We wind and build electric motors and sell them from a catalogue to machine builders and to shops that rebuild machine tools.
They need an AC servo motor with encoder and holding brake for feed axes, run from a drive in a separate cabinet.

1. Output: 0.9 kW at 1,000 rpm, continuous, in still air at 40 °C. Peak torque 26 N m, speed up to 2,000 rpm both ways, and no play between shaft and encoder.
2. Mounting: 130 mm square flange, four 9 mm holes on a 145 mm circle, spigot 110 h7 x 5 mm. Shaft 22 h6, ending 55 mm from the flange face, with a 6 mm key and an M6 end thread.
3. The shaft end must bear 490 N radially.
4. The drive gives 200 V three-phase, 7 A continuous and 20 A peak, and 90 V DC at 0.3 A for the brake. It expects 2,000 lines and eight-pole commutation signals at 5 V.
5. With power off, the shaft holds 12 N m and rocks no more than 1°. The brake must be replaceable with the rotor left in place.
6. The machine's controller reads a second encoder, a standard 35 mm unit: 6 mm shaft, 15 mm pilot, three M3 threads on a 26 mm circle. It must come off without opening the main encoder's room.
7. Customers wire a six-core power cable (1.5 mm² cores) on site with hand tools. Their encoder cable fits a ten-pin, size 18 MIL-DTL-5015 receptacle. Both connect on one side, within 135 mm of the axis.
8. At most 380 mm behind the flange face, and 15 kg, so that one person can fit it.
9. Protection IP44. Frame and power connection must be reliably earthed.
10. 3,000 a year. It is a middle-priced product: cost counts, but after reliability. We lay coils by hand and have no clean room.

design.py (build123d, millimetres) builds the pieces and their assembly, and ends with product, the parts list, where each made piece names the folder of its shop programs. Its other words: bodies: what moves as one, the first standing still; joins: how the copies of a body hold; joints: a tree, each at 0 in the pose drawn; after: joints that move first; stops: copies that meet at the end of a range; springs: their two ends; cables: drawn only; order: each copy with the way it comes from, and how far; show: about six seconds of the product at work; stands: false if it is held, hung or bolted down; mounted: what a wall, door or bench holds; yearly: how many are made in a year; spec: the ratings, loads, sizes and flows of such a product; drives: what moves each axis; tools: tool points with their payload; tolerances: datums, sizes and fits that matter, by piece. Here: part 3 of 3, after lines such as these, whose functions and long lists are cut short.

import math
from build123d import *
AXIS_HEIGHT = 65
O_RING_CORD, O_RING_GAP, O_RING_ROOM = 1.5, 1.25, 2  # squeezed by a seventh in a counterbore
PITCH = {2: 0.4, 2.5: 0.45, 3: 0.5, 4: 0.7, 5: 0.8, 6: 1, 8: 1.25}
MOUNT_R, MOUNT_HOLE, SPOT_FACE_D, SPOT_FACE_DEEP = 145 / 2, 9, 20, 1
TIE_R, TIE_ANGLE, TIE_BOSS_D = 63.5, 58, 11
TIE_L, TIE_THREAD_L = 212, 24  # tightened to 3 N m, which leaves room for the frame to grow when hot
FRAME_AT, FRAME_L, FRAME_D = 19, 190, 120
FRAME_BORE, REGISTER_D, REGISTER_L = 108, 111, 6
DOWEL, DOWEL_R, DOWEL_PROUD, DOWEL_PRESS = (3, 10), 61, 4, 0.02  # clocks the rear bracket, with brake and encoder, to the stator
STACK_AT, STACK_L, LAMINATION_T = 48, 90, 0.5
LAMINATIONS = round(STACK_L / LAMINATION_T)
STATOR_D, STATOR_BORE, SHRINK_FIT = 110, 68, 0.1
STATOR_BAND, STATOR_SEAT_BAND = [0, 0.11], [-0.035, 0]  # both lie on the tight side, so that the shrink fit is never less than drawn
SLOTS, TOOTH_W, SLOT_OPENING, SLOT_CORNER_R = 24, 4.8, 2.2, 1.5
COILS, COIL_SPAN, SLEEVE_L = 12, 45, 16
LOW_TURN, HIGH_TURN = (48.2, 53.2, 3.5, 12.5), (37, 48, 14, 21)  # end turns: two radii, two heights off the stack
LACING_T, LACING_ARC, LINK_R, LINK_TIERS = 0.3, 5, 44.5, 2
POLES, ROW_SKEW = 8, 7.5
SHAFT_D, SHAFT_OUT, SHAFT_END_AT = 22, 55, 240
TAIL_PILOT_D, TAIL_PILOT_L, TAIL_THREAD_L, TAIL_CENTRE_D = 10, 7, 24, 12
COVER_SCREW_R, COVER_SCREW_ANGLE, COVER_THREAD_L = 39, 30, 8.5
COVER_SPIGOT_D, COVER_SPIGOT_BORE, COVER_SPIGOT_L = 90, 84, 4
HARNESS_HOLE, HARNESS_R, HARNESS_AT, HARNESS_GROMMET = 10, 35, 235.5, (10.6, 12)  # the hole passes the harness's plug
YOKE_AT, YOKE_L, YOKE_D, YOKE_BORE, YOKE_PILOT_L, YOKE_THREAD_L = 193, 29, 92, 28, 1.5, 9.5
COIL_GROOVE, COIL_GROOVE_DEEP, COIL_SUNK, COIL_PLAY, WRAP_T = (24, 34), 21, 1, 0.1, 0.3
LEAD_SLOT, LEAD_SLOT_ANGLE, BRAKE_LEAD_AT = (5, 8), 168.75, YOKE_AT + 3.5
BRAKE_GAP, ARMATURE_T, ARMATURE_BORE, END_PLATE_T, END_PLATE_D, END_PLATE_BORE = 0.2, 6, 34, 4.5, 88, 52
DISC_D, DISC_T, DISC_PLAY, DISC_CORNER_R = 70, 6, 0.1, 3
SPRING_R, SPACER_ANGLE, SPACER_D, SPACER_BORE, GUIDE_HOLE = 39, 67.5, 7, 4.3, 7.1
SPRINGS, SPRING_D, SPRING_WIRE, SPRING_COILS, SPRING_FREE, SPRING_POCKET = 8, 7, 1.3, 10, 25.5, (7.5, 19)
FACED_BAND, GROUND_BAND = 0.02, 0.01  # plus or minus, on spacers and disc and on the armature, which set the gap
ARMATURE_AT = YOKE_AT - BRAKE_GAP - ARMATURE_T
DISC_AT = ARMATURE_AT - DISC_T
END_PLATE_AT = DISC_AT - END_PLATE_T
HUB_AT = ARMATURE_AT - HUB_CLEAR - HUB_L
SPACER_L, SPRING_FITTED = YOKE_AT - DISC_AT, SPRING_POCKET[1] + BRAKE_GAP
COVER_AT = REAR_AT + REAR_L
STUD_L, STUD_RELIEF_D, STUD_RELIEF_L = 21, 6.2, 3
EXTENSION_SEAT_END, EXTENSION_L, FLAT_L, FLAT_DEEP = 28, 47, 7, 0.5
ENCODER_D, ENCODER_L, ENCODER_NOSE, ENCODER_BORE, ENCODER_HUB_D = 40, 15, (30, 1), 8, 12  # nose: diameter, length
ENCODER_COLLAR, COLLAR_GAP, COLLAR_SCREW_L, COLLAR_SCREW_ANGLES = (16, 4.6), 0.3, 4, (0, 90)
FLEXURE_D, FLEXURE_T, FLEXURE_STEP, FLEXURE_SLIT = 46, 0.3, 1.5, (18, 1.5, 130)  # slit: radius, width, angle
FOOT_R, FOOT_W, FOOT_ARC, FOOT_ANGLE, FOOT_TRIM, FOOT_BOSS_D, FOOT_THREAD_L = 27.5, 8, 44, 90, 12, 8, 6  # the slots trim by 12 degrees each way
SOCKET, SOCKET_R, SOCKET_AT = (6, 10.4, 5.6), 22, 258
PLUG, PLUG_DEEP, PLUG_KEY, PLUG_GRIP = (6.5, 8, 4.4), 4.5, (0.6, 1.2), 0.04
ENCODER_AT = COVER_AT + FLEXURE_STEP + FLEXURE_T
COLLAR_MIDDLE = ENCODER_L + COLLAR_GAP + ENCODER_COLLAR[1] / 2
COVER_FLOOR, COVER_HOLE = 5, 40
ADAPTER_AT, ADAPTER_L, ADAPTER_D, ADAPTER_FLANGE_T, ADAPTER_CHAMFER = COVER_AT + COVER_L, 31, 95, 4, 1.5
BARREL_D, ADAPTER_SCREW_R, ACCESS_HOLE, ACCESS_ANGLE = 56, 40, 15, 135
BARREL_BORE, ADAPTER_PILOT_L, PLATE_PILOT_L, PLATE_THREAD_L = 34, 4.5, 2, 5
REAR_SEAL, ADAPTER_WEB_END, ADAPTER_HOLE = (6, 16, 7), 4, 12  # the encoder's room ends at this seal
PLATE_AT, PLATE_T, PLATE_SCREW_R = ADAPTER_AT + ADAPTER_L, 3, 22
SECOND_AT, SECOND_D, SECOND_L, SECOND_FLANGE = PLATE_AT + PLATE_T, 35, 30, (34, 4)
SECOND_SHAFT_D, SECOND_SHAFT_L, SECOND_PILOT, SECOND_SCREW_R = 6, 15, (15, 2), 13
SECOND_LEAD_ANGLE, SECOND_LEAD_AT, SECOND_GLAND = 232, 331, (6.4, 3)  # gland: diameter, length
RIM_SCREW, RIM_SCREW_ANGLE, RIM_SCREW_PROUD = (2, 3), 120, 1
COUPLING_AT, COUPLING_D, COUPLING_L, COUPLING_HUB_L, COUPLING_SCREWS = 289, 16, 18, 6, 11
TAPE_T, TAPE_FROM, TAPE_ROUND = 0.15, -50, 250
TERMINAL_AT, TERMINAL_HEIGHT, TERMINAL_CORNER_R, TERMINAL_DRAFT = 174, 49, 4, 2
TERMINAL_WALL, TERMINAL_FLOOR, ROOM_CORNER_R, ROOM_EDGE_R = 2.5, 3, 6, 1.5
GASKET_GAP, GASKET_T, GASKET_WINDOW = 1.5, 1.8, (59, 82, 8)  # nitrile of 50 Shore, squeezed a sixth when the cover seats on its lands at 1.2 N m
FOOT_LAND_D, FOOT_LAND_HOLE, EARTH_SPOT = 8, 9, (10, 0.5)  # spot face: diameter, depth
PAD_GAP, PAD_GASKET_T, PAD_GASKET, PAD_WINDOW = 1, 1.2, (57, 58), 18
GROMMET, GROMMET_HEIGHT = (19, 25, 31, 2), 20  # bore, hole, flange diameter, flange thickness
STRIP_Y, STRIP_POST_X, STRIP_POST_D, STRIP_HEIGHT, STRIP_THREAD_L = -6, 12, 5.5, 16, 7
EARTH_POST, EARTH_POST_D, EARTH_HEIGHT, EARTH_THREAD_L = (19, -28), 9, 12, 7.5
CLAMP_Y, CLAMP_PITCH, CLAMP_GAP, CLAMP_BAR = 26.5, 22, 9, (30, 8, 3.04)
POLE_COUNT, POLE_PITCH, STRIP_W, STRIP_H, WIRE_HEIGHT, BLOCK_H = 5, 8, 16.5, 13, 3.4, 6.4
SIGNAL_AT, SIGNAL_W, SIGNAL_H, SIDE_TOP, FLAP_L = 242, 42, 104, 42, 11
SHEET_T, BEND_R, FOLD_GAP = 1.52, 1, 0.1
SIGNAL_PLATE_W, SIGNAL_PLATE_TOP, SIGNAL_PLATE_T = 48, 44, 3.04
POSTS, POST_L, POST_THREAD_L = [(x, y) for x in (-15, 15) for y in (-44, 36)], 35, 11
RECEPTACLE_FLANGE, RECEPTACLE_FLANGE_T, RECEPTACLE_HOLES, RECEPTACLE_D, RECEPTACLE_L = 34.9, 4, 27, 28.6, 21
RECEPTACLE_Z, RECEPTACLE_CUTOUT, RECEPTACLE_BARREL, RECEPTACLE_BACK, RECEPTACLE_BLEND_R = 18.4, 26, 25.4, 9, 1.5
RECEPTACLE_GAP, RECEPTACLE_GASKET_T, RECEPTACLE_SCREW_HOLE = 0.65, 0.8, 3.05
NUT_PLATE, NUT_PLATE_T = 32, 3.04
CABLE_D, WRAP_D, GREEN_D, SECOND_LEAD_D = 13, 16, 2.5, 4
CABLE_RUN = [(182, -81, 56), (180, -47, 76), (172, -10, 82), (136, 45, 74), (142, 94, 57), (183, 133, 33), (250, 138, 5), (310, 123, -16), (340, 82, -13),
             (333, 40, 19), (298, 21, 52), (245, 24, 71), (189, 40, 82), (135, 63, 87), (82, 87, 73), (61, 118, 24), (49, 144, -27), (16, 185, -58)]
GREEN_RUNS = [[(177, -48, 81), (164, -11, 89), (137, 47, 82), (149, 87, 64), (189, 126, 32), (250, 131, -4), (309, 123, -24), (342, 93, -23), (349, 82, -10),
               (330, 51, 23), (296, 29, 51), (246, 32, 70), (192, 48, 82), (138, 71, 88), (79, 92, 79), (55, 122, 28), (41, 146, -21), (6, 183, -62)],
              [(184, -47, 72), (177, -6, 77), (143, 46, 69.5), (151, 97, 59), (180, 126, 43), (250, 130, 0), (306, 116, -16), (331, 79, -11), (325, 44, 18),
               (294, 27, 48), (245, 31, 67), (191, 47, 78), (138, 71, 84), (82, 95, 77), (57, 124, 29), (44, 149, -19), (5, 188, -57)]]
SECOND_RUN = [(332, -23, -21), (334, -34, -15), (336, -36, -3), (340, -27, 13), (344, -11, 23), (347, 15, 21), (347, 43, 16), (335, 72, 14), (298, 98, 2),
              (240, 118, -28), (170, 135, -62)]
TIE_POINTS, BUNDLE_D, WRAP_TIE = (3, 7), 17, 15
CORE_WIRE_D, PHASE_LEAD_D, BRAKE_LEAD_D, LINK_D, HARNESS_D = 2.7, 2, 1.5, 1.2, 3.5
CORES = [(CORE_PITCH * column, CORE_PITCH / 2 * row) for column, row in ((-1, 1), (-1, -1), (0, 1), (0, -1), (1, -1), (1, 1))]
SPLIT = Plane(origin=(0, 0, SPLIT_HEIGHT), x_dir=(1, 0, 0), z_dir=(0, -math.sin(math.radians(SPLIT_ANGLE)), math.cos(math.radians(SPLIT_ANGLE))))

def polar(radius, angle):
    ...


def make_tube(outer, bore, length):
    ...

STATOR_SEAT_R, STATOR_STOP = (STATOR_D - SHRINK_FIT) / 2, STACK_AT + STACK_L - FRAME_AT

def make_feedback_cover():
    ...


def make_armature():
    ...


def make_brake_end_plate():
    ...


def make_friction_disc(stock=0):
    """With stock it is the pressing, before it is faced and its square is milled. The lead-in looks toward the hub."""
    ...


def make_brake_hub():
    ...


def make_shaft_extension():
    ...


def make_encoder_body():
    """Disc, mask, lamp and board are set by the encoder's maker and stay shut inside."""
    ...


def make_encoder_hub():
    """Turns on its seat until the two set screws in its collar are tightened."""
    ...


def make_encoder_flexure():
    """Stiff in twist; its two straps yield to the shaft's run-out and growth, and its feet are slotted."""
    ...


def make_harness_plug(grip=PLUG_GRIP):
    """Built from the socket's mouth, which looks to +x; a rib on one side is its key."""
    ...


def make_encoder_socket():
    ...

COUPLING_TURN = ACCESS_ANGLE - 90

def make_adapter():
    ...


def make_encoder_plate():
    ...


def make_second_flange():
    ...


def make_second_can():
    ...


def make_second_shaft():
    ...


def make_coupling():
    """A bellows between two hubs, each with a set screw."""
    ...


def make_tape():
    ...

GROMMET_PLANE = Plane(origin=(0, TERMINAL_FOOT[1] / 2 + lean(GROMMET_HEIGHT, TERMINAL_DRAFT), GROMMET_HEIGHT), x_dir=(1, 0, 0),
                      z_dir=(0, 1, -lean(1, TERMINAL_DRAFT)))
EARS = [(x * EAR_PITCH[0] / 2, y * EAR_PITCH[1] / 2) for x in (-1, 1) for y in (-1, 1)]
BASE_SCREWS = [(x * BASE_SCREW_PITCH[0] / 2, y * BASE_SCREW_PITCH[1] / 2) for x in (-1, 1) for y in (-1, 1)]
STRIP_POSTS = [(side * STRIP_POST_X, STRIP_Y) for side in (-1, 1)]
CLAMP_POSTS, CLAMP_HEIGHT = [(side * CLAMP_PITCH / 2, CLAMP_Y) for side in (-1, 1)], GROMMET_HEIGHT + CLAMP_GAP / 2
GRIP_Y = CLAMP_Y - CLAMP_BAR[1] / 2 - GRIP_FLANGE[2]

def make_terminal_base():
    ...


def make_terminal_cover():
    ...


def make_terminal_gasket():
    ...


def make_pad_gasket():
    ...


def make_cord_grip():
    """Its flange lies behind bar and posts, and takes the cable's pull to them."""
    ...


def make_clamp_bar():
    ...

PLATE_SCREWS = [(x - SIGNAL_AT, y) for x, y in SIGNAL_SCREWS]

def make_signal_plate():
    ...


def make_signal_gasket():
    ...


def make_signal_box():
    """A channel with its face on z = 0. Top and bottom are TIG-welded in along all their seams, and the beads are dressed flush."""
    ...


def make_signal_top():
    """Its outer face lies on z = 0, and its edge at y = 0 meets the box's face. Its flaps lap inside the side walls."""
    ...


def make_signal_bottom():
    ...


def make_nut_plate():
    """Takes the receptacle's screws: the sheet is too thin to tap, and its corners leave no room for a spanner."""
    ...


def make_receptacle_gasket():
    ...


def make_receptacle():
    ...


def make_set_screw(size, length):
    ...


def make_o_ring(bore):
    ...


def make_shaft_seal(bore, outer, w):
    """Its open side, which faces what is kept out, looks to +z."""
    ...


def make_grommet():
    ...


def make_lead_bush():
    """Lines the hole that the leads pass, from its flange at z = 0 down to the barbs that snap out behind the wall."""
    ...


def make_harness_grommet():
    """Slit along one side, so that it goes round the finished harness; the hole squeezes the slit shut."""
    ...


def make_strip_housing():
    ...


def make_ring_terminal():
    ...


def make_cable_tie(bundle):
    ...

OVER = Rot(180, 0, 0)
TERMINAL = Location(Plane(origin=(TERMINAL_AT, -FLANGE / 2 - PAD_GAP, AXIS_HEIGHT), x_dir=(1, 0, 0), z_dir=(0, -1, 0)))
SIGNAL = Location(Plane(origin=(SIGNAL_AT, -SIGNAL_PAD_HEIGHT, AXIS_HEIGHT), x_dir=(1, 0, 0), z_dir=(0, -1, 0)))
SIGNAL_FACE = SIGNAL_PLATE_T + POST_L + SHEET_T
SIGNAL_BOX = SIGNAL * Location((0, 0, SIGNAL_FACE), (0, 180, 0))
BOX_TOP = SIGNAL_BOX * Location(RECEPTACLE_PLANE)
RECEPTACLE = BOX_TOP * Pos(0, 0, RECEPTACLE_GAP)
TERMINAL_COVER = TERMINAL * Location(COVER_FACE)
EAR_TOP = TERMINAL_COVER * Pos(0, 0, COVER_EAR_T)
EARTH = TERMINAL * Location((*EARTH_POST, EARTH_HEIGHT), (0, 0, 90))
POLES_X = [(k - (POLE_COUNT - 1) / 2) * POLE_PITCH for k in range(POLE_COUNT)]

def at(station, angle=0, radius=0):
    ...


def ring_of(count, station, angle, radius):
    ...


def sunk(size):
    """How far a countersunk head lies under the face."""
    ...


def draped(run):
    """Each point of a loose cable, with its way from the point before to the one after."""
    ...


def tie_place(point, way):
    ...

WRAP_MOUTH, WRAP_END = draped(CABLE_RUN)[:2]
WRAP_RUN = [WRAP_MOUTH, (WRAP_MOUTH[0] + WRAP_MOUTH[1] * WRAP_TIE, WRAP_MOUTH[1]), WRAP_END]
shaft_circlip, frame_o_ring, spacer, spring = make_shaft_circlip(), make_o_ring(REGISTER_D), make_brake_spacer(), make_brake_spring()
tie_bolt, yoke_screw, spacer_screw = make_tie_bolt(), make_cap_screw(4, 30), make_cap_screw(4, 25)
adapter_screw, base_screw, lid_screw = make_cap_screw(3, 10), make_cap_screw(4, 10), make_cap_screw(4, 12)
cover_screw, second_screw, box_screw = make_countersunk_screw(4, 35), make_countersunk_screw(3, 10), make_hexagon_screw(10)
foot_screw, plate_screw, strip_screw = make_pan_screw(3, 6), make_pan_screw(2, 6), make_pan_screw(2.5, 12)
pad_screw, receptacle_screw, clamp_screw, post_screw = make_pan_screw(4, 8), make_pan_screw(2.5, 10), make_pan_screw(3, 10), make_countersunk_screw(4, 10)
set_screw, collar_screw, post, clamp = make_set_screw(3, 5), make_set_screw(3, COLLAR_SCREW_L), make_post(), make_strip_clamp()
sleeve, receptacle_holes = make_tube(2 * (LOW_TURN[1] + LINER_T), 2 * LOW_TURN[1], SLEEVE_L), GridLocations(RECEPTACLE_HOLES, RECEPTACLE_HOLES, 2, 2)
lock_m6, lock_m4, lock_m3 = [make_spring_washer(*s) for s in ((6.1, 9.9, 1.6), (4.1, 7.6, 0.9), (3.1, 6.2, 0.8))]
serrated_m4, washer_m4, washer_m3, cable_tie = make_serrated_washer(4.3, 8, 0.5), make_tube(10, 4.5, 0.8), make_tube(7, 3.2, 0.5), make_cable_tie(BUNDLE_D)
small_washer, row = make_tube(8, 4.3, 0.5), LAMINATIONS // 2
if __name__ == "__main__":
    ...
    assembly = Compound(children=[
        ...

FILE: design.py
        *[p * spacer for p in ring_of(4, DISC_AT, SPACER_ANGLE, SPRING_R)],  # Brake spacer
        at(ARMATURE_AT) * make_armature(),  # Armature-1
        at(ARMATURE_AT) * OVER * make_friction_disc(),  # Friction disc-1
        at(END_PLATE_AT) * make_brake_end_plate(),  # Brake end plate-1
        *[p * OVER * spacer_screw for p in ring_of(4, END_PLATE_AT, SPACER_ANGLE, SPRING_R)],  # Spacer screw
        at(HUB_AT, 90) * make_brake_hub(),  # Brake hub-1
        at(SHAFT_END_AT, COUPLING_TURN) * make_shaft_extension(),  # Shaft extension-1
        at(ENCODER_AT) * make_encoder_body(),  # Encoder body-1
        at(ENCODER_AT) * make_encoder_hub(),  # Encoder hub-1
        at(COVER_AT, FOOT_ANGLE) * make_encoder_flexure(),  # Encoder flexure-1
        at(SOCKET_AT, 180, SOCKET_R) * make_encoder_socket(),  # Encoder socket-1
        at(SOCKET_AT, 180, SOCKET_R) * make_harness_plug(),  # Harness plug-1
        *[at(ENCODER_AT + COLLAR_MIDDLE, a, (ENCODER_BORE - 0.02) / 2 + COLLAR_SCREW_L) * Rot(0, 90, 0) * collar_screw for a in COLLAR_SCREW_ANGLES],  # Collar screw
        *[p * washer_m3 for p in ring_of(2, COVER_AT + FLEXURE_T, FOOT_ANGLE, FOOT_R)],  # Washer M3
        *[p * foot_screw for p in ring_of(2, COVER_AT + FLEXURE_T + 0.5, FOOT_ANGLE, FOOT_R)],  # Foot screw
        at(COVER_AT + O_RING_ROOM / 2) * make_o_ring(COVER_SPIGOT_D),  # Cover O-ring-1
        at(COVER_AT) * make_feedback_cover(),  # Feedback cover-1
        *[p * cover_screw for p in ring_of(4, ADAPTER_AT - sunk(4), COVER_SCREW_ANGLE, COVER_SCREW_R)],  # Cover screw
        at(ADAPTER_AT - O_RING_ROOM / 2) * make_o_ring(COVER_HOLE),  # Adapter O-ring-1
        at(ADAPTER_AT, COUPLING_TURN) * make_adapter(),  # Adapter-1
        at(ADAPTER_AT - ADAPTER_PILOT_L) * make_shaft_seal(*REAR_SEAL),  # Rear seal-1
        *[p * lock_m3 for p in ring_of(4, ADAPTER_AT + ADAPTER_FLANGE_T, 45, ADAPTER_SCREW_R)],  # Lock washer M3
        *[p * adapter_screw for p in ring_of(4, ADAPTER_AT + ADAPTER_FLANGE_T + 0.8, 45, ADAPTER_SCREW_R)],  # Adapter screw
        at(COUPLING_AT, COUPLING_TURN) * make_coupling(),  # Coupling-1
        *[at(COUPLING_AT + side * COUPLING_SCREWS / 2, ACCESS_ANGLE, SECOND_SHAFT_D / 2 - FLAT_DEEP + 5) * Rot(0, 90, 0) * set_screw for side in (-1, 1)],  # Set screw
        at(PLATE_AT, COUPLING_TURN) * make_encoder_plate(),  # Encoder plate-1
        *[p * plate_screw for p in ring_of(4, SECOND_AT, 45, PLATE_SCREW_R)],  # Plate screw
        at(SECOND_AT, COUPLING_TURN) * make_second_flange(),  # Second encoder body-1
        at(SECOND_AT, SECOND_LEAD_ANGLE) * make_second_can(),  # Second encoder can-1
        at(SECOND_LEAD_AT, SECOND_LEAD_ANGLE, SECOND_D / 2 - 1) * Rot(0, 90, 0) * make_tube(SECOND_GLAND[0], SECOND_LEAD_D, SECOND_GLAND[1]),  # Second encoder gland-1
        at(SECOND_AT, COUPLING_TURN) * make_second_shaft(),  # Second encoder shaft-1
        at(SECOND_AT + SECOND_FLANGE[1] / 2, RIM_SCREW_ANGLE, SECOND_FLANGE[0] / 2 + RIM_SCREW_PROUD) * Rot(0, 90, 0) * make_set_screw(*RIM_SCREW),  # Second encoder grub-1
        *[p * OVER * second_screw for p in ring_of(3, PLATE_AT - PLATE_PILOT_L + sunk(3), COUPLING_TURN, SECOND_SCREW_R)],  # Second encoder screw
        at(ADAPTER_AT + ADAPTER_FLANGE_T + 0.6, TAPE_FROM) * make_tape(),  # Tape-1
        TERMINAL * Pos(0, 0, -(PAD_GAP + PAD_GASKET_T) / 2) * make_pad_gasket(),  # Pad gasket-1
        TERMINAL * make_terminal_base(),  # Terminal base-1
        *[TERMINAL * Pos(*s, TERMINAL_FLOOR - EARTH_SPOT[1]) * serrated_m4 for s in BASE_SCREWS],  # Serrated washer M4
        *[TERMINAL * Pos(*s, TERMINAL_FLOOR - EARTH_SPOT[1] + 0.5) * base_screw for s in BASE_SCREWS],  # Base screw
        TERMINAL * Pos(0, 0, TERMINAL_FLOOR) * make_lead_bush(),  # Lead bush-1
        TERMINAL * Location(GROMMET_PLANE) * make_grommet(),  # Grommet-1
        EARTH * make_ring_terminal(),  # Earth terminal-1
        EARTH * Pos(0, 0, 0.8) * lock_m4,  # Lock washer M4
        EARTH * Pos(0, 0, 1.7) * pad_screw,  # Earth screw-1
        TERMINAL * Pos(0, STRIP_Y, STRIP_HEIGHT) * make_strip_housing(),  # Terminal strip-1
        *[TERMINAL * Pos(x, STRIP_Y, STRIP_HEIGHT) * clamp for x in POLES_X],  # Terminal clamp
        *[TERMINAL * Pos(*p, STRIP_HEIGHT + BLOCK_H) * strip_screw for p in STRIP_POSTS],  # Strip screw
        TERMINAL * Location((0, GRIP_Y, GROMMET_HEIGHT), (-90, 0, 0)) * make_cord_grip(),  # Cord grip-1
        TERMINAL * Pos(0, CLAMP_Y, CLAMP_HEIGHT) * make_clamp_bar(),  # Cord clamp-1
        *[TERMINAL * Pos(*p, CLAMP_HEIGHT + CLAMP_BAR[2]) * clamp_screw for p in CLAMP_POSTS],  # Cord clamp screw
        TERMINAL * Location(SPLIT.offset(-GASKET_T / 2)) * make_terminal_gasket(),  # Terminal gasket-1
        TERMINAL_COVER * make_terminal_cover(),  # Terminal cover-1
        *[EAR_TOP * Pos(*e) * serrated_m4 for e in EARS],  # Serrated washer M4
        *[EAR_TOP * Pos(*e, 0.5) * small_washer for e in EARS],  # Small washer M4
        *[EAR_TOP * Pos(*e, 1) * lid_screw for e in EARS],  # Terminal cover screw
        SIGNAL * make_signal_plate(),  # Signal plate-1
        *[SIGNAL * Pos(*s, SIGNAL_PLATE_T) * pad_screw for s in PLATE_SCREWS],  # Signal plate screw
        SIGNAL * Pos(HARNESS_AT - SIGNAL_AT, 0, SIGNAL_PLATE_T) * make_harness_grommet(),  # Harness grommet-1
        *[SIGNAL * Pos(*p, SIGNAL_PLATE_T) * post for p in POSTS],  # Post
        *[SIGNAL * Pos(*p, sunk(4)) * OVER * post_screw for p in POSTS],  # Post screw
        SIGNAL * Pos(0, 0, SIGNAL_PLATE_T) * make_signal_gasket(),  # Signal gasket-1
        SIGNAL_BOX * make_signal_box(),  # Signal box-1
        SIGNAL_BOX * Location((0, SIGNAL_H / 2, SHEET_T), (90, 0, 0)) * make_signal_top(),  # Signal box top-1
        SIGNAL_BOX * Location((0, SHEET_T - SIGNAL_H / 2, SHEET_T), (90, 0, 0)) * make_signal_bottom(),  # Signal box bottom-1
        *[SIGNAL * Pos(*p, SIGNAL_FACE) * washer_m4 for p in POSTS],  # Washer M4
        *[SIGNAL * Pos(*p, SIGNAL_FACE + 0.8) * lock_m4 for p in POSTS],  # Lock washer M4
        *[SIGNAL * Pos(*p, SIGNAL_FACE + 1.7) * box_screw for p in POSTS],  # Signal box screw
        BOX_TOP * Pos(0, 0, (RECEPTACLE_GAP - RECEPTACLE_GASKET_T) / 2) * make_receptacle_gasket(),  # Receptacle gasket-1
        RECEPTACLE * make_receptacle(),  # Receptacle-1
        *[RECEPTACLE * Pos(0, 0, RECEPTACLE_FLANGE_T) * p * receptacle_screw for p in receptacle_holes],  # Receptacle screw
        BOX_TOP * Pos(0, 0, -SHEET_T - NUT_PLATE_T) * make_nut_plate(),  # Nut plate-1
        *[tie_place(*draped(CABLE_RUN)[k]) * cable_tie for k in TIE_POINTS],  # Cable tie
        tie_place(*WRAP_RUN[1]) * make_cable_tie(WRAP_D),  # Wrap tie-1
    ])


# ---------------------------------------------------------------- Wiring

def spot(station, angle, radius):
    return at(station, angle, radius).position


def in_box(x, y, z, box=TERMINAL):
    return (box * Pos(x, y, z)).position


def laid(d, corners):
    """A dressed wire: straight runs, with a bend of three diameters and a little more at each corner."""
    ways = [(b - a).normalized() for a, b in zip(corners, corners[1:])]
    points = [(corners[0], ways[0])]
    for corner, before, after in zip(corners[1:], ways, ways[1:]):
        reach = 3.2 * d * math.tan(math.radians(before.get_angle(after)) / 2)
        points += [(corner - before * reach, before), (corner + after * reach, after)]
    return points + [(corners[-1], ways[-1])]


def cable(d, colour, points):
    return {"d": d, "finish": f"{colour} plastic", "through": [["frame", [round(c, 3) for c in p], [round(c, 4) for c in way]] for p, way in points]}


def wire(d, colour, corners):
    return cable(d, colour, laid(d, corners))


def end_angle(k, side):
    return k * 360 / COILS + side * 15


def coil_end(k, side, station=None):
    """Where a coil's start (side -1) or finish (side 1) leaves its rear end turn, or the point over it at a station."""
    radius, top = (sum(LOW_TURN[:2]) / 2, LOW_TURN[3]) if k % 2 else (LINK_R - 4, HIGH_TURN[3])
    return spot(station or STACK_AT + STACK_L + top, end_angle(k, side), radius)


def link(k, to, side):
    """A sleeved link from the finish of one coil to another coil. It lies on the high end turns, under their lacing."""
    station, start, end = STACK_AT + STACK_L + HIGH_TURN[3] + (k % LINK_TIERS + 0.5) * LINK_D, end_angle(k, 1), end_angle(to, side)
    lead, steps = math.copysign(9, end - start), round(abs(end - start) / 20)
    track = [spot(station, start + lead + (end - start - 2 * lead) * n / steps, LINK_R) for n in range(steps + 1)]
    rise, fall = [coil_end(k, 1, station)] * (k % 2), [coil_end(to, side, station)] * (to % 2)
    return wire(LINK_D, "brown", [coil_end(k, 1), *rise, *track, *fall, coil_end(to, side)])


POLE_Z = STRIP_HEIGHT + WIRE_HEIGHT
LEAD_ROW = (-4.6, -2.2, 0.2, 2.4, 4.2)  # side by side in the frame's hole


def to_strip(pole, d, y):
    """From inside the frame through its hole, under the strip and back into the pole's lower clamp."""
    x, low, turn = LEAD_ROW[pole], POLE_Z - 6.5 * d, STRIP_Y - 10 - 7 * d
    return [in_box(x, y, -19), in_box(x, y, low), in_box(0.7 * POLES_X[pole], turn, low), in_box(POLES_X[pole], turn + 2, POLE_Z), in_box(POLES_X[pole], STRIP_Y - 3, POLE_Z)]

def phase_lead(pole, colour):
    """The middle one starts on a high end turn, and leans outward past the brake's screws."""
    k, station = COILS // 2 - 1 + pole, TERMINAL_AT + LEAD_ROW[pole] - (0, 7, 0)[pole]
    return wire(PHASE_LEAD_D, colour, [coil_end(k, -1), coil_end(k, -1, station), *to_strip(pole, PHASE_LEAD_D, (1.5, -1.5, 1.5)[pole])])


def brake_lead(pole, side):
    angle = LEAD_SLOT_ANGLE + 1.6 * side
    way_out = [spot(BRAKE_LEAD_AT, angle, radius) for radius in (COIL_GROOVE[1] - COIL_PLAY - WRAP_T, YOKE_D / 2 + 4)]
    return wire(BRAKE_LEAD_D, "blue", [*way_out, *to_strip(pole, BRAKE_LEAD_D, 1 - 1.5 * side)])


def core(x, z, colour, ending, straight=4):
    """One core of the power cable: out of its wrap, straight through grommet and grip at (x, z), and on to its terminal."""
    mouth, way = WRAP_MOUTH
    start = mouth + way * 3 + Vector(0.75 * x, -0.5 * z, 0.6 * z)
    return wire(CORE_WIRE_D, colour, [start, *[in_box(x, y, GROMMET_HEIGHT + z) for y in (49, GRIP_Y - straight)], *ending])


def to_pole(pole):
    return [in_box(POLES_X[pole], STRIP_Y + y, POLE_Z) for y in (12.5, 3)]


PHASE_COLOURS = ("red", "white", "black")
EARTH_WAY = [in_box(22.5, 8, POLE_Z + 2), in_box(22.5, -5, EARTH_HEIGHT + 2.1), *[in_box(EARTH_POST[0], EARTH_POST[1] + y, EARTH_HEIGHT + 2.1) for y in (14, 8)]]
SIGNAL_AXIS, SOLDER_CUPS = SIGNAL_FACE - RECEPTACLE_Z, SIGNAL_H / 2 + RECEPTACLE_GAP - RECEPTACLE_BACK
SERVICE_LOOP = [(HARNESS_AT - SIGNAL_AT, 0), (HARNESS_AT - SIGNAL_AT, -30), (16, -30), (16, 8), (0, 30), (0, SOLDER_CUPS)]  # lets the box lift off its posts
HARNESS = [spot(SOCKET_AT, 180, SOCKET_R + PLUG[0] - PLUG_DEEP), spot(SOCKET_AT, 180, HARNESS_R + 0.5), spot(HARNESS_AT, 180, HARNESS_R + 0.5),
           *[in_box(x, y, SIGNAL_AXIS, SIGNAL) for x, y in SERVICE_LOOP]]
SECOND_EXIT = [(spot(SECOND_LEAD_AT, SECOND_LEAD_ANGLE, SECOND_D / 2 + out), Vector(0, *polar(1, SECOND_LEAD_ANGLE))) for out in (-1, SECOND_GLAND[1] - 1)]
SECOND_LEAD = [*SECOND_EXIT, *draped([tuple(SECOND_EXIT[1][0] - Vector(0, 0, AXIS_HEIGHT)), *SECOND_RUN])[1:]]


# ---------------------------------------------------------------- Product

def copies(name, count=1, first=1):
    return [f"{name}-{k}" for k in range(first, first + count)]


def made(name, material, finish, **more):
    return {name: {"folder": name.lower().replace(" ", "_"), "material": material, "finish": finish, **more}}


def unit(name, what, material, finish, grams, **more):
    return {name: {"bought": what, "material": material, "finish": finish, "grams": grams, **more}}


def thread(male, size, start, end):
    return {"male": male, "d": size, "pitch": PITCH[size], "from": list(start), "to": list(end)}


def thickness_band(radius, thickness, band, *datums):
    """From the face at z = 0, which is the first datum, to the one opposite."""
    return {"datums": [[radius, 0, 0], *datums], "features": [{"at": [radius, 0, thickness], "place": band}]}


def put(names, way, travel):
    return {"put": [f"{names}-1"] if isinstance(names, str) and names[0] != "@" else [names] if isinstance(names, str) else names, "from": list(way), "travel": travel}


def one_by_one(names, way, travel):
    return [put([name], way, travel) for name in names]


def in_place(name, how):
    return {"put": [name], "in_place": how}


CASTING, BLACK, SHEET_STEEL, SOFT_IRON = "aluminium A380", "black paint", "electrical steel M400-50A", "mild steel S235"
ENCODER = "sealed hollow-shaft servo encoder, 40 mm, bore 8, own bearings, 2000 lines, index and 8-pole commutation on 3 pairs, 5 V 200 mA"
SECOND_ENCODER = "incremental shaft encoder, 35 mm, 6 mm shaft, 1000 lines, 5 V 80 mA, with lead"
STRIP = "screw connector strip, pitch 8, cut to 5 poles, 2.5 mm2, 450 V, 24 A"
FRONT, REAR, ABOVE, BELOW, SIDE = (-1, 0, 0), (1, 0, 0), (0, 0, 1), (0, 0, -1), (0, -1, 0)
SLANT, ACCESS = tuple(EAR_TOP.z_axis.direction), (0, *polar(1, ACCESS_ANGLE))
STATOR_STACK, ROTOR_STACK = copies("Stator lamination", LAMINATIONS), copies("Rotor lamination", LAMINATIONS)
SPRING_SPOTS = [(spot(YOKE_AT + SPRING_POCKET[1], a, SPRING_R), spot(YOKE_AT - BRAKE_GAP, a, SPRING_R)) for a in range(0, 360, 360 // SPRINGS)]
SHAFT_TIP = [-SHAFT_OUT, 0, AXIS_HEIGHT]

product = {
    "name": "AC servo motor, 130 mm frame, 0.9 kW, with holding brake and second encoder",
    "yearly": 3000,
    "pieces": {
        **made("Front bracket", CASTING, BLACK, threads=[thread(False, 6, (*polar(TIE_R, a), FRAME_AT), (*polar(TIE_R, a), 0)) for a in range(TIE_ANGLE, 360, 90)]),
        **made("Frame", "aluminium 6063-T6", BLACK),
        **made("Rear bracket", CASTING, BLACK),
        **made("Feedback cover", CASTING, BLACK),
        **made("Tie bolt", "bolt steel 23MnB4", "blackened steel", threads=[thread(True, 6, (0, 0, TIE_THREAD_L - TIE_L), (0, 0, -TIE_L))]),
        **made("Stator lamination", SHEET_STEEL, "steel"),
        **made("Slot wedge", "phenolic laminate", "brown plastic"),
        **made("Shaft", "steel C45", "steel", threads=[thread(False, 8, (0, 0, SHAFT_END_AT - TAIL_PILOT_L), (0, 0, SHAFT_END_AT - TAIL_THREAD_L))]),
        **made("Rotor lamination", SHEET_STEEL, "steel"),
        **made("Balance ring", "brass C360", "brass"),
        **made("Brake yoke", SOFT_IRON, "zinc steel"),
        **made("Armature", SOFT_IRON, "zinc steel"),
        **made("Brake end plate", SOFT_IRON, "zinc steel"),
        **made("Friction disc", "bakelite", "dark brown plastic"),  # a phenolic brake lining with aramid fibre and fillers, static friction 0.4 or more
        **made("Brake hub", "steel C45", "blackened steel"),
        **made("Brake spacer", "stainless steel 303", "stainless steel"),
        **made("Brake spring", "spring steel", "steel"),
        **made("Shaft extension", "stainless steel 303", "stainless steel", threads=[thread(True, 8, (0, 0, 1 - TAIL_PILOT_L - STUD_RELIEF_L), (0, 0, -STUD_L))]),
        **made("Adapter", "aluminium 6061-T6", "aluminium"),
        **made("Encoder plate", "aluminium 6061-T6", "aluminium"),
        **made("Terminal base", CASTING, BLACK),
        **made("Terminal cover", CASTING, BLACK),
        **made("Cord clamp", "steel DC01", "zinc steel"),
        **made("Cord grip", "rubber NBR", "black rubber"),
        **made("Signal plate", "steel DC01", BLACK),
        **made("Signal box", "steel DC01", BLACK),
        **made("Signal box top", "steel DC01", BLACK),
        **made("Signal box bottom", "steel DC01", BLACK),
        **made("Nut plate", "steel DC01", "zinc steel"),
        **made("Pad gasket", "rubber NBR", "black rubber"),
        **made("Terminal gasket", "rubber NBR", "black rubber"),
        **made("Signal gasket", "foam", "black rubber"),
        **unit("Stator coil", "enamelled copper wire 1.06 mm, class F, 31 turns", "copper", "copper", 75),
        **unit("Brake coil", "enamelled copper wire 0.19 mm, 3200 turns, 355 ohm, 90 V 0.25 A, potted", "copper", "copper", 160),
        **unit("Coil wrap", "aramid insulation tape, half-lapped to 0.3 mm, class F", "card", "cream plastic", 3, flexible=True),
        **unit("Phase paper", "aramid phase insulation paper 0.25 mm, class F", "card", "cream plastic", 0.2, flexible=True),
        **unit("Front lacing", "polyester lacing tape 4 x 0.3, class F, 45 long", "fabric", "cream plastic", 0.05),
        **unit("Rear lacing", "polyester lacing tape 4 x 0.3, class F, 50 long", "fabric", "cream plastic", 0.05),
        **unit("Slot liner", "aramid slot insulation paper 0.25 mm, class F", "card", "cream plastic", 0.6, flexible=True),
        **unit("End turn sleeve", "aramid insulation paper 0.25 mm, class F", "card", "cream plastic", 1.3, flexible=True),
        **unit("Magnet band", "glass banding tape with epoxy resin, 0.3 mm", "fabric", "tan plastic", 10),
        **unit("Magnet", "samarium-cobalt arc magnet 20.5 x 5 x 45, 1.05 T", "steel", "nickel", 34),
        **unit("Output key", "parallel key DIN6885 A 6 x 6 x 36, steel C45", "steel", "steel", 9.8),
        **unit("Core key", "parallel key DIN6885 A 8 x 7 x 90, steel C45", "steel", "steel", 38.6),
        **unit("Hub key", "parallel key DIN6885 A 8 x 7 x 20, steel C45", "steel", "steel", 8),
        **unit("Bore circlip", "bore circlip DIN 472 52 x 2, groove 55 x 2.15", "spring steel", "blackened spring steel", 8.8, flexible=True),
        **unit("Shaft circlip", "shaft circlip DIN 471 25 x 1.2, groove 23.9 x 1.3", "spring steel", "blackened spring steel", 1.8, flexible=True),
        **unit("Shaft seal", "rotary shaft seal 25 x 40 x 7, type A, nbr", "rubber", "black rubber", 11),
        **unit("Rear seal", "rotary shaft seal 6 x 16 x 7, type A, nbr", "rubber", "black rubber", 2),
        **unit("Wave washer", "wave spring washer for bearing 6204, 46.6 x 39.2 x 0.6, free height 3.5, 90 N at 2.2", "spring steel", "blackened spring steel", 2.3, flexible=True),
        **unit("Lock washer M3", "spring lock washer M3, DIN 127 B, 3.1 x 6.2 x 0.8", "spring steel", "zinc steel", 0.11),
        **unit("Lock washer M4", "spring lock washer M4, DIN 127 B, 4.1 x 7.6 x 0.9", "spring steel", "blackened spring steel", 0.19),
        **unit("Lock washer M6", "spring lock washer M6, DIN 7980, square section, 6.1 x 9.9 x 1.6", "spring steel", "blackened spring steel", 0.49),
        **unit("Serrated washer M4", "serrated lock washer M4, DIN 6798 A, 4.3 x 8 x 0.5", "spring steel", "zinc steel", 0.13),
        **unit("Small washer M4", "plain washer M4, small series, ISO 7092, 4.3 x 8 x 0.5", "steel", "blackened steel", 0.14),
        **unit("Washer M4", "plain washer M4, JIS B 1256, 4.5 x 10 x 0.8", "steel", "blackened steel", 0.39),
        **unit("Encoder body", ENCODER, "aluminium", "black plastic", 45),
        **unit("Encoder hub", ENCODER, "stainless steel", "stainless steel", 12,
               threads=[thread(False, 3, *[(*polar(d / 2, a), COLLAR_MIDDLE) for d in (ENCODER_COLLAR[0], ENCODER_BORE)]) for a in COLLAR_SCREW_ANGLES]),
        **unit("Encoder flexure", ENCODER, "stainless steel", "stainless steel", 4),
        **unit("Encoder socket", ENCODER, "pa66", "cream plastic", 0.3),
        **unit("Harness plug", "keyed crimp plug with latch, 2 x 5 poles, pitch 1.25, 1 A", "pa66", "cream plastic", 0.2),
        **unit("Coupling", "bellows coupling 16 x 18, bores 6, 0.5 N m", "aluminium", "aluminium", 7,
               threads=[thread(False, 3, (0, COUPLING_D / 2, z), (0, SECOND_SHAFT_D / 2, z)) for z in (-COUPLING_SCREWS / 2, COUPLING_SCREWS / 2)]),
        **unit("Second encoder body", SECOND_ENCODER, "aluminium", "aluminium", 45,
               threads=[thread(False, 3, (*polar(SECOND_SCREW_R, a), 0), (*polar(SECOND_SCREW_R, a), 7)) for a in (0, 120, 240)]),
        **unit("Second encoder can", SECOND_ENCODER, "aluminium", "#d8202a paint", 12),
        **unit("Second encoder gland", SECOND_ENCODER, "rubber", "black rubber", 0.1),
        **unit("Second encoder shaft", SECOND_ENCODER, "stainless steel", "stainless steel", 6),
        **unit("Second encoder grub", SECOND_ENCODER, "steel", "blackened steel", 0.05),
        **unit("Tape", "adhesive paper tape, 26 mm", "card", "#c9ad45 paint", 0.4, flexible=True),
        **unit("Grommet", "push-in rubber membrane grommet 25 x 19 for a 2.5 panel, nbr", "rubber", "black rubber", 3),
        **unit("Harness grommet", "split rubber sleeve grommet for a 10 hole and a 3.5 lead, 12 long, nbr", "rubber", "black rubber", 1.3),
        **unit("Receptacle gasket", "flange gasket for a MIL-DTL-5015 receptacle, shell size 18, 0.8 thick, neoprene", "rubber", "black rubber", 0.7),
        **unit("Lead bush", "snap bush 14 x 12 for a wall of 15.5, nylon", "pa66", "black plastic", 0.9, flexible=True),
        **unit("Earth terminal", "crimp ring terminal M4, blue, 1.5-2.5 mm2", "copper", "tin", 0.74),
        **unit("Terminal strip", STRIP, "pa6", "white plastic", 4.4),
        **unit("Terminal clamp", STRIP, "brass", "brass", 1.7),
        **unit("Post", "female-female hexagon standoff M4 x 35, 7 across flats, brass", "brass", "nickel", 10.5,
               threads=[thread(False, 4, (0, 0, 0), (0, 0, POST_THREAD_L)), thread(False, 4, (0, 0, POST_L), (0, 0, POST_L - POST_THREAD_L))]),
        **unit("Receptacle", "box receptacle MS3102A18-1P, 10 pins, 13 A", "aluminium", "#5c6040 paint", 32),
        **unit("Cable tie", "cable tie 3.6 x 140, nylon, 180 N", "pa66", "white plastic", 0.71, flexible=True),
        **unit("Wrap tie", "cable tie 3.6 x 140, black nylon, 180 N", "pa66", "black plastic", 0.71, flexible=True),
        **{f"{end} bearing {ring}": {"bought": f"BEARING {code}"} for end, code in (("Front", 6205), ("Rear", 6204)) for ring in ("outer", "inner")},
        "Frame O-ring": {"bought": f"ORING {REGISTER_D}x{O_RING_CORD}"},
        "Cover O-ring": {"bought": f"ORING {COVER_SPIGOT_D}x{O_RING_CORD}"},
        "Adapter O-ring": {"bought": f"ORING {COVER_HOLE}x{O_RING_CORD}"},
        "Dowel": {"bought": f"ISO2338 {DOWEL[0]}x{DOWEL[1]}"},
        "Yoke screw": {"bought": "ISO4762 M4x30"},
        "Spacer screw": {"bought": "ISO4762 M4x25"},
        "Collar screw": {"bought": f"ISO4026 M3x{COLLAR_SCREW_L}"},
        "Washer M3": {"bought": "ISO7089 M3"},
        "Foot screw": {"bought": "ISO7045 M3x6"},
        "Cover screw": {"bought": "ISO10642 M4x35"},
        "Adapter screw": {"bought": "ISO4762 M3x10", "finish": "zinc steel"},
        "Set screw": {"bought": "ISO4026 M3x5"},
        "Plate screw": {"bought": "ISO7045 M2x6"},
        "Second encoder screw": {"bought": "ISO10642 M3x10"},
        "Base screw": {"bought": "ISO4762 M4x10", "finish": "zinc steel"},
        "Earth screw": {"bought": "ISO7045 M4x8"},
        "Strip screw": {"bought": "ISO7045 M2.5x12"},
        "Cord clamp screw": {"bought": "ISO7045 M3x10"},
        "Terminal cover screw": {"bought": "ISO4762 M4x12", "finish": "blackened steel"},
        "Signal plate screw": {"bought": "ISO7045 M4x8"},
        "Post screw": {"bought": "ISO10642 M4x10", "finish": "blackened steel"},
        "Signal box screw": {"bought": "ISO4017 M4x10", "finish": "blackened steel"},
        "Receptacle screw": {"bought": "ISO7045 M2.5x10", "finish": "blackened steel"},
    },
    "tolerances": {
        "Stator lamination": {"features": [{"at": [STATOR_D / 2, 0, LAMINATION_T / 2], "size": STATOR_BAND}]},
        "Frame": {"features": [{"at": [STATOR_SEAT_R, 0, STATOR_STOP - STACK_L / 2], "size": STATOR_SEAT_BAND}]},
        "Brake spacer": thickness_band((SPACER_D + SPACER_BORE) / 4, SPACER_L, FACED_BAND, [SPACER_D / 2, 0, SPACER_L / 2]),
        "Friction disc": thickness_band((DISC_D + END_PLATE_BORE) / 4, DISC_T, FACED_BAND),
        "Armature": thickness_band((YOKE_D + ARMATURE_BORE) / 4, ARMATURE_T, GROUND_BAND,
                                   *[[*polar(SPRING_R, SPACER_ANGLE + a), ARMATURE_T / 2] for a in (0, 180)]),
    },
    "bodies": {
        "frame": ["Frame-1"],
        "rotor": ["Shaft-1", "Output key-1", "Core key-1", "Hub key-1", *copies("Balance ring", 2), *ROTOR_STACK, *copies("Magnet", 2 * POLES), "Magnet band-1",
                  "Front bearing inner-1", "Rear bearing inner-1", *copies("Shaft circlip", 2), "Brake hub-1", "Friction disc-1", "Shaft extension-1", "Encoder hub-1",
                  *copies("Collar screw", 2), "Coupling-1", *copies("Set screw", 2), "Second encoder shaft-1"],
        "armature": ["Armature-1"],
    },
    # Every thread without a lock washer is set in thread-locking sealant; only those that turn or that pass a seal by are listed
    "joins": [
        *[[name, following, "weld"] for name, following in zip(STATOR_STACK, STATOR_STACK[1:])],  # four beads along the stack's grooves
        *[[name, "Frame-1", "press"] for name in (STATOR_STACK[0], STATOR_STACK[-1])],  # shrunk in and bonded over the stack's whole length
        [STATOR_STACK[LAMINATIONS // 2], "Frame-1", "glue"],
        *[[name, STATOR_STACK[LAMINATIONS // 2], "glue"] for name in copies("Slot liner", SLOTS)],  # the winding's varnish
        *[[f"End turn sleeve-{k}", f"Stator coil-{k}", "glue"] for k in (1, 2)],
        *[[f"Phase paper-{k + 1}", f"Stator coil-{k + 1}", "glue"] for k in range(COILS)],
        *[[f"{'Front' if k % 2 else 'Rear'} lacing-{k // 2 + 1}", f"Stator coil-{k + 1}", "tie"] for k in range(COILS)],
        *[[f"Stator coil-{k + 1}", f"Slot liner-{2 * k + 2}", "glue"] for k in range(COILS)],
        *[[f"Slot wedge-{k + 1}", f"Stator coil-{(k // 2 if k % 2 else k // 2 + 1) % COILS + 1}", "glue"] for k in range(SLOTS)],
        *[[name, "Shaft-1", "press"] for name in ("Balance ring-1", "Balance ring-2", "Front bearing inner-1", "Rear bearing inner-1", "Output key-1")],
        *[[name, "Shaft-1", "glue"] for name in (ROTOR_STACK[0], ROTOR_STACK[-1])],  # retaining compound fills the play of the whole stack, its key and rings
        ["Shaft extension-1", "Shaft-1", "glue"], *[[name, "Coupling-1", "glue"] for name in copies("Set screw", 2)],
        *[[name, "Encoder hub-1", "glue"] for name in copies("Collar screw", 2)],
        *[[name, ROTOR_STACK[LAMINATIONS // 4 + k // POLES * LAMINATIONS // 2], "glue"] for k, name in enumerate(copies("Magnet", 2 * POLES))],
        *[[name, "Feedback cover-1", "glue"] for name in copies("Cover screw", 4) + copies("Adapter screw", 4)],  # sealant under the heads and in the threads
        ["Magnet band-1", "Magnet-1", "glue"], ["Brake coil-1", "Coil wrap-1", "glue"], ["Coil wrap-1", "Brake yoke-1", "glue"], ["Tape-1", "Adapter-1", "glue"],
        ["Shaft seal-1", "Front bracket-1", "press"], ["Rear seal-1", "Adapter-1", "press"], ["Dowel-1", "Frame-1", "press"],
        ["Harness plug-1", "Encoder socket-1", "press"],  # the plug's own latch holds it
        ["Lead bush-1", "Frame-1", "snap"], ["Harness grommet-1", "Rear bracket-1", "press"],
        ["Signal box top-1", "Signal box-1", "weld"], ["Signal box bottom-1", "Signal box-1", "weld"],  # TIG, from outside
    ],
    "joints": [
        {"name": "shaft", "type": "hinge", "on": "frame", "moves": "rotor", "at": [0, 0, AXIS_HEIGHT], "axis": [1, 0, 0], "after": {"brake release": BRAKE_GAP}},
        {"name": "brake release", "type": "slide", "on": "frame", "moves": "armature", "at": [ARMATURE_AT, 0, AXIS_HEIGHT], "axis": [1, 0, 0], "range": [0, BRAKE_GAP]},
    ],
    "stops": [{"joint": "brake release", "at": 0, "between": ["Armature-1", "Friction disc-1"]},
              {"joint": "brake release", "at": BRAKE_GAP, "between": ["Armature-1", "Brake yoke-1"]}],
    "springs": [{"copy": name, "from": ["frame", list(floor)], "to": ["armature", list(face)]}
                for name, (floor, face) in zip(copies("Brake spring", SPRINGS), SPRING_SPOTS)],
    # 124 turns a phase on 1.43 mWb a pole give 1.46 N m per ampere: 8.6 N m at 5.9 A, 26 N m at 18 A, and 176 V at 2000 rpm.
    "drives": [{"joint": "shaft", "by": ["Stator coil-1", "Magnet-1"], "rated": 8.6, "peak": 26, "speed": 2000 * 6, "brake": True}],
    "tools": [{"on": "Shaft-1", "at": SHAFT_TIP, "payload_kg": 50}],
    # Rails, all from the drive in its own cabinet:
    #   200 V three-phase, 5.9 A rated and 18 A peak: red, white and black cores of the power cable (6 x 1.5 mm2), cord clamp, strip poles 1 to 3,
    #     phase leads, four coils in series a phase, star point.
    #   90 V DC, 0.25 A, from the drive's brake output: two blue cores, strip poles 4 and 5, brake leads, brake coil.
    #   Earth: the green core, longest of the six, to a bare post of its own in the terminal base. The base's bare lands stand on the frame's bare pad,
    #     the cover's ears on the base's lands, and each of the eight screws has a serrated washer.
    #     The two green wires run from the cable's screen, under the wrap, to the cabinet.
    #   5 V, 0.2 A, from the drive's encoder input: receptacle, harness of 8 cores (supply, A, B and Z in pairs), plug, encoder. At power-up
    #     the three pairs send the commutation tracks first.
    #   5 V, 0.08 A, from the machine's controller: the second encoder's own lead.
    #   Breaker, brake fuse, surge suppressor and stop button are in the cabinet, and the drive limits the winding's heat by its current.
    #   A stop cuts the 200 V and the 90 V, and the springs close the brake.
    "cables": [
        cable(WRAP_D, "#26262a", WRAP_RUN), cable(CABLE_D, "black", draped(CABLE_RUN)[1:]),
        *[cable(GREEN_D, "green", draped(run)) for run in GREEN_RUNS], cable(SECOND_LEAD_D, "black", SECOND_LEAD),
        *[core(*CORES[pole], colour, to_pole(pole)) for pole, colour in enumerate((*PHASE_COLOURS, "blue", "blue"))], core(*CORES[-1], "green", EARTH_WAY, 6.5),
        *[phase_lead(pole, colour) for pole, colour in enumerate(PHASE_COLOURS)], brake_lead(3, 1), brake_lead(4, -1),
        *[link(k, k + 3, -1) for k in range(COILS // 2 - 1, COILS + 2)], link(2, 3, 1), link(4, 3, 1), wire(HARNESS_D, "grey", HARNESS),
    ],
    "order": [
        put("Frame", ABOVE, 200),
        {"group": "stator", "steps": [
            *one_by_one(STATOR_STACK, REAR, 10), put(copies("Slot liner", SLOTS), REAR, 110),
            put(copies("Phase paper", COILS)[::2], FRONT, 20), put(copies("Phase paper", COILS)[1::2], REAR, 20),
            *[in_place(name, "wound") for name in copies("Stator coil", COILS)], put(copies("Slot wedge", SLOTS), REAR, 120),
            *[in_place(name, "tied") for name in copies("Front lacing", COILS // 2) + copies("Rear lacing", COILS // 2)],
            put(["End turn sleeve-1"], FRONT, 25), put(["End turn sleeve-2"], REAR, 25)]},
        put("@stator", FRONT, 160), put("Dowel", REAR, 15),
        # The bush is in before the motor is closed: the phase leads, and later the brake's, are threaded through it from the open rear end.
        put("Pad gasket", SIDE, 20), put("Terminal base", SIDE, 20), put(copies("Serrated washer M4", 4), SIDE, 50), put(copies("Base screw", 4), SIDE, 55),
        put("Lead bush", SIDE, 60),
        {"group": "rotor", "steps": [
            put("Shaft", ABOVE, 50), put(["Balance ring-1"], REAR, 200), put("Core key", ABOVE, 10),
            *one_by_one(ROTOR_STACK, REAR, 200), put(["Balance ring-2"], REAR, 110),
            *[put([name], (0, *polar(1, k * 360 / POLES + (ROW_SKEW if k < POLES else -ROW_SKEW) / 2)), 15) for k, name in enumerate(copies("Magnet", 2 * POLES))],
            in_place("Magnet band-1", "wound"), put("Hub key", ABOVE, 10), put("Brake hub", REAR, 85), put(["Shaft circlip-2"], REAR, 60)]},
        {"group": "front end", "steps": [
            put("Front bracket", ABOVE, 50), put(["Front bearing outer-1", "Front bearing inner-1"], REAR, 30), put("Bore circlip", REAR, 15), put("@rotor", REAR, 90),
            put(["Shaft circlip-1"], FRONT, 70), put("Shaft seal", FRONT, 65), put("Output key", ABOVE, 10), put(["Frame O-ring-1"], REAR, 230)]},
        put("@front end", FRONT, 230),
        {"group": "brake coil", "steps": [put("Brake coil", ABOVE, 50), in_place("Coil wrap-1", "wound")]},
        # The brake is closed on a mandrel that centres its disc, and its gap and torque are tested before it goes in.
        {"group": "brake", "steps": [
            put("Brake yoke", ABOVE, 50), put("@brake coil", FRONT, 30), put(copies("Brake spring", SPRINGS), FRONT, 25), put("Armature", FRONT, 15),
            put(copies("Brake spacer", 4), FRONT, 15), put("Friction disc", FRONT, 15), put("Brake end plate", FRONT, 15), put(copies("Spacer screw", 4), FRONT, 30)]},
        # It is turned onto the hub's lead-in by hand, with no press at work. Only then is the bearing pressed on, by its inner ring.
        put("@brake", REAR, 75), put(["Rear bearing outer-1", "Rear bearing inner-1"], REAR, 25), put("Shaft extension", REAR, 30),
        # The bracket slides over the bearing, along two guide studs in the yoke, and comes off the same way with the bearing left on the shaft.
        {"group": "rear end", "steps": [put("Rear bracket", ABOVE, 50), put("Wave washer", FRONT, 45), put(["Frame O-ring-2"], FRONT, 40)]},
        put("@rear end", REAR, 90), put(copies("Lock washer M6", 4), REAR, 40), put(copies("Tie bolt", 4), REAR, 215), put(copies("Yoke screw", 4), REAR, 45),
        put([f"Encoder {part}-1" for part in ("body", "hub", "flexure", "socket")], REAR, 45), put(copies("Washer M3", 2), REAR, 25), put(copies("Foot screw", 2), REAR, 30),
        {"group": "signal plate", "steps": [put("Signal plate", ABOVE, 50), put(copies("Post", 4), SIDE, 15), put(copies("Post screw", 4), (0, 1, 0), 15)]},
        put("@signal plate", SIDE, 20), put(copies("Signal plate screw", 4), SIDE, 15), put("Signal gasket", SIDE, 45),
        {"group": "signal shell", "steps": [put("Signal box", ABOVE, 50), put("Signal box top", ABOVE, 15), put("Signal box bottom", BELOW, 10)]},
        {"group": "signal box", "steps": [put("@signal shell", ABOVE, 50), put("Receptacle gasket", ABOVE, 10), put("Receptacle", ABOVE, 15), put("Nut plate", BELOW, 10),
                                          put(copies("Receptacle screw", 4), ABOVE, 30)]},
        # The harness comes finished and tested on its receptacle. Its plug passes hole and well, and the split grommet is closed round it.
        put("Harness plug", SIDE, 10), put("Harness grommet", SIDE, 20),
        put("@signal box", SIDE, 45), put(copies("Washer M4", 4), SIDE, 10), put(copies("Lock washer M4", 4, 2), SIDE, 10), put(copies("Signal box screw", 4), SIDE, 15),
        # Phasing: with the brake open, direct current from U to V and W holds the rotor on a pole. The encoder's hub is turned to the edge of its U signal
        # and its collar is screwed tight; the edge is then checked against the driven motor's voltage, and trimmed in the feet's slots.
        *[put([name], (0, *polar(1, angle)), 15) for name, angle in zip(copies("Collar screw", 2), COLLAR_SCREW_ANGLES)],
        put("Cover O-ring", REAR, 50), put("Feedback cover", REAR, 50), put(copies("Cover screw", 4), REAR, 40),
        {"group": "adapter", "steps": [put("Adapter", ABOVE, 50), put("Rear seal", FRONT, 15), put("Adapter O-ring", FRONT, 15)]},
        put("@adapter", REAR, 25), put(copies("Lock washer M3", 4), REAR, 30), put(copies("Adapter screw", 4), REAR, 40), put("Coupling", REAR, 25),
        {"group": "second encoder", "steps": [
            put("Encoder plate", ABOVE, 50), put([f"Second encoder {part}-1" for part in ("body", "can", "gland", "shaft", "grub")], REAR, 20),
            put(copies("Second encoder screw", 3), FRONT, 20)]},
        put("@second encoder", REAR, 20), put(copies("Plate screw", 4), REAR, 45), put(copies("Set screw", 2), ACCESS, 30), in_place("Tape-1", "wound"),
        put("Grommet", ABOVE, 20), put("Earth terminal", SIDE, 30), put("Lock washer M4", SIDE, 30), put("Earth screw", SIDE, 35),
        put(["Terminal strip-1", *copies("Terminal clamp", POLE_COUNT)], SIDE, 35), put(copies("Strip screw", 2), SIDE, 40),
        put("Cord grip", SIDE, 35), put("Cord clamp", SIDE, 30), put(copies("Cord clamp screw", 2), SIDE, 35),
        put("Terminal gasket", SLANT, 30), put("Terminal cover", SLANT, 30),
        put(copies("Serrated washer M4", 4, 5), SLANT, 50), put(copies("Small washer M4", 4), SLANT, 50), put(copies("Terminal cover screw", 4), SLANT, 50),
        *[in_place(name, "tied") for name in (*copies("Cable tie", len(TIE_POINTS)), "Wrap tie-1")],
    ],
    "show": [{"move": {"brake release": BRAKE_GAP}, "seconds": 0.4}, {"move": {"shaft": 1080}, "seconds": 2.2}, {"move": {"shaft": 900}, "seconds": 0.8},
             {"move": {"shaft": 0}, "seconds": 2.2}, {"move": {"brake release": 0}, "seconds": 0.4}],
    "spec": {"grams": 12000, "volts": 200, "watts": 900, "ip": 44, "mates": [["Front bracket-1", f"PCD {2 * MOUNT_R:g}"]],
             "loads": [{"on": "Shaft-1", "newtons": 490, "way": [0, 0, -1], "at": SHAFT_TIP}, {"joint": "shaft", "newton_metres": 26}]},
    "stands": False,
    "mounted": ["Front bracket-1"],
}
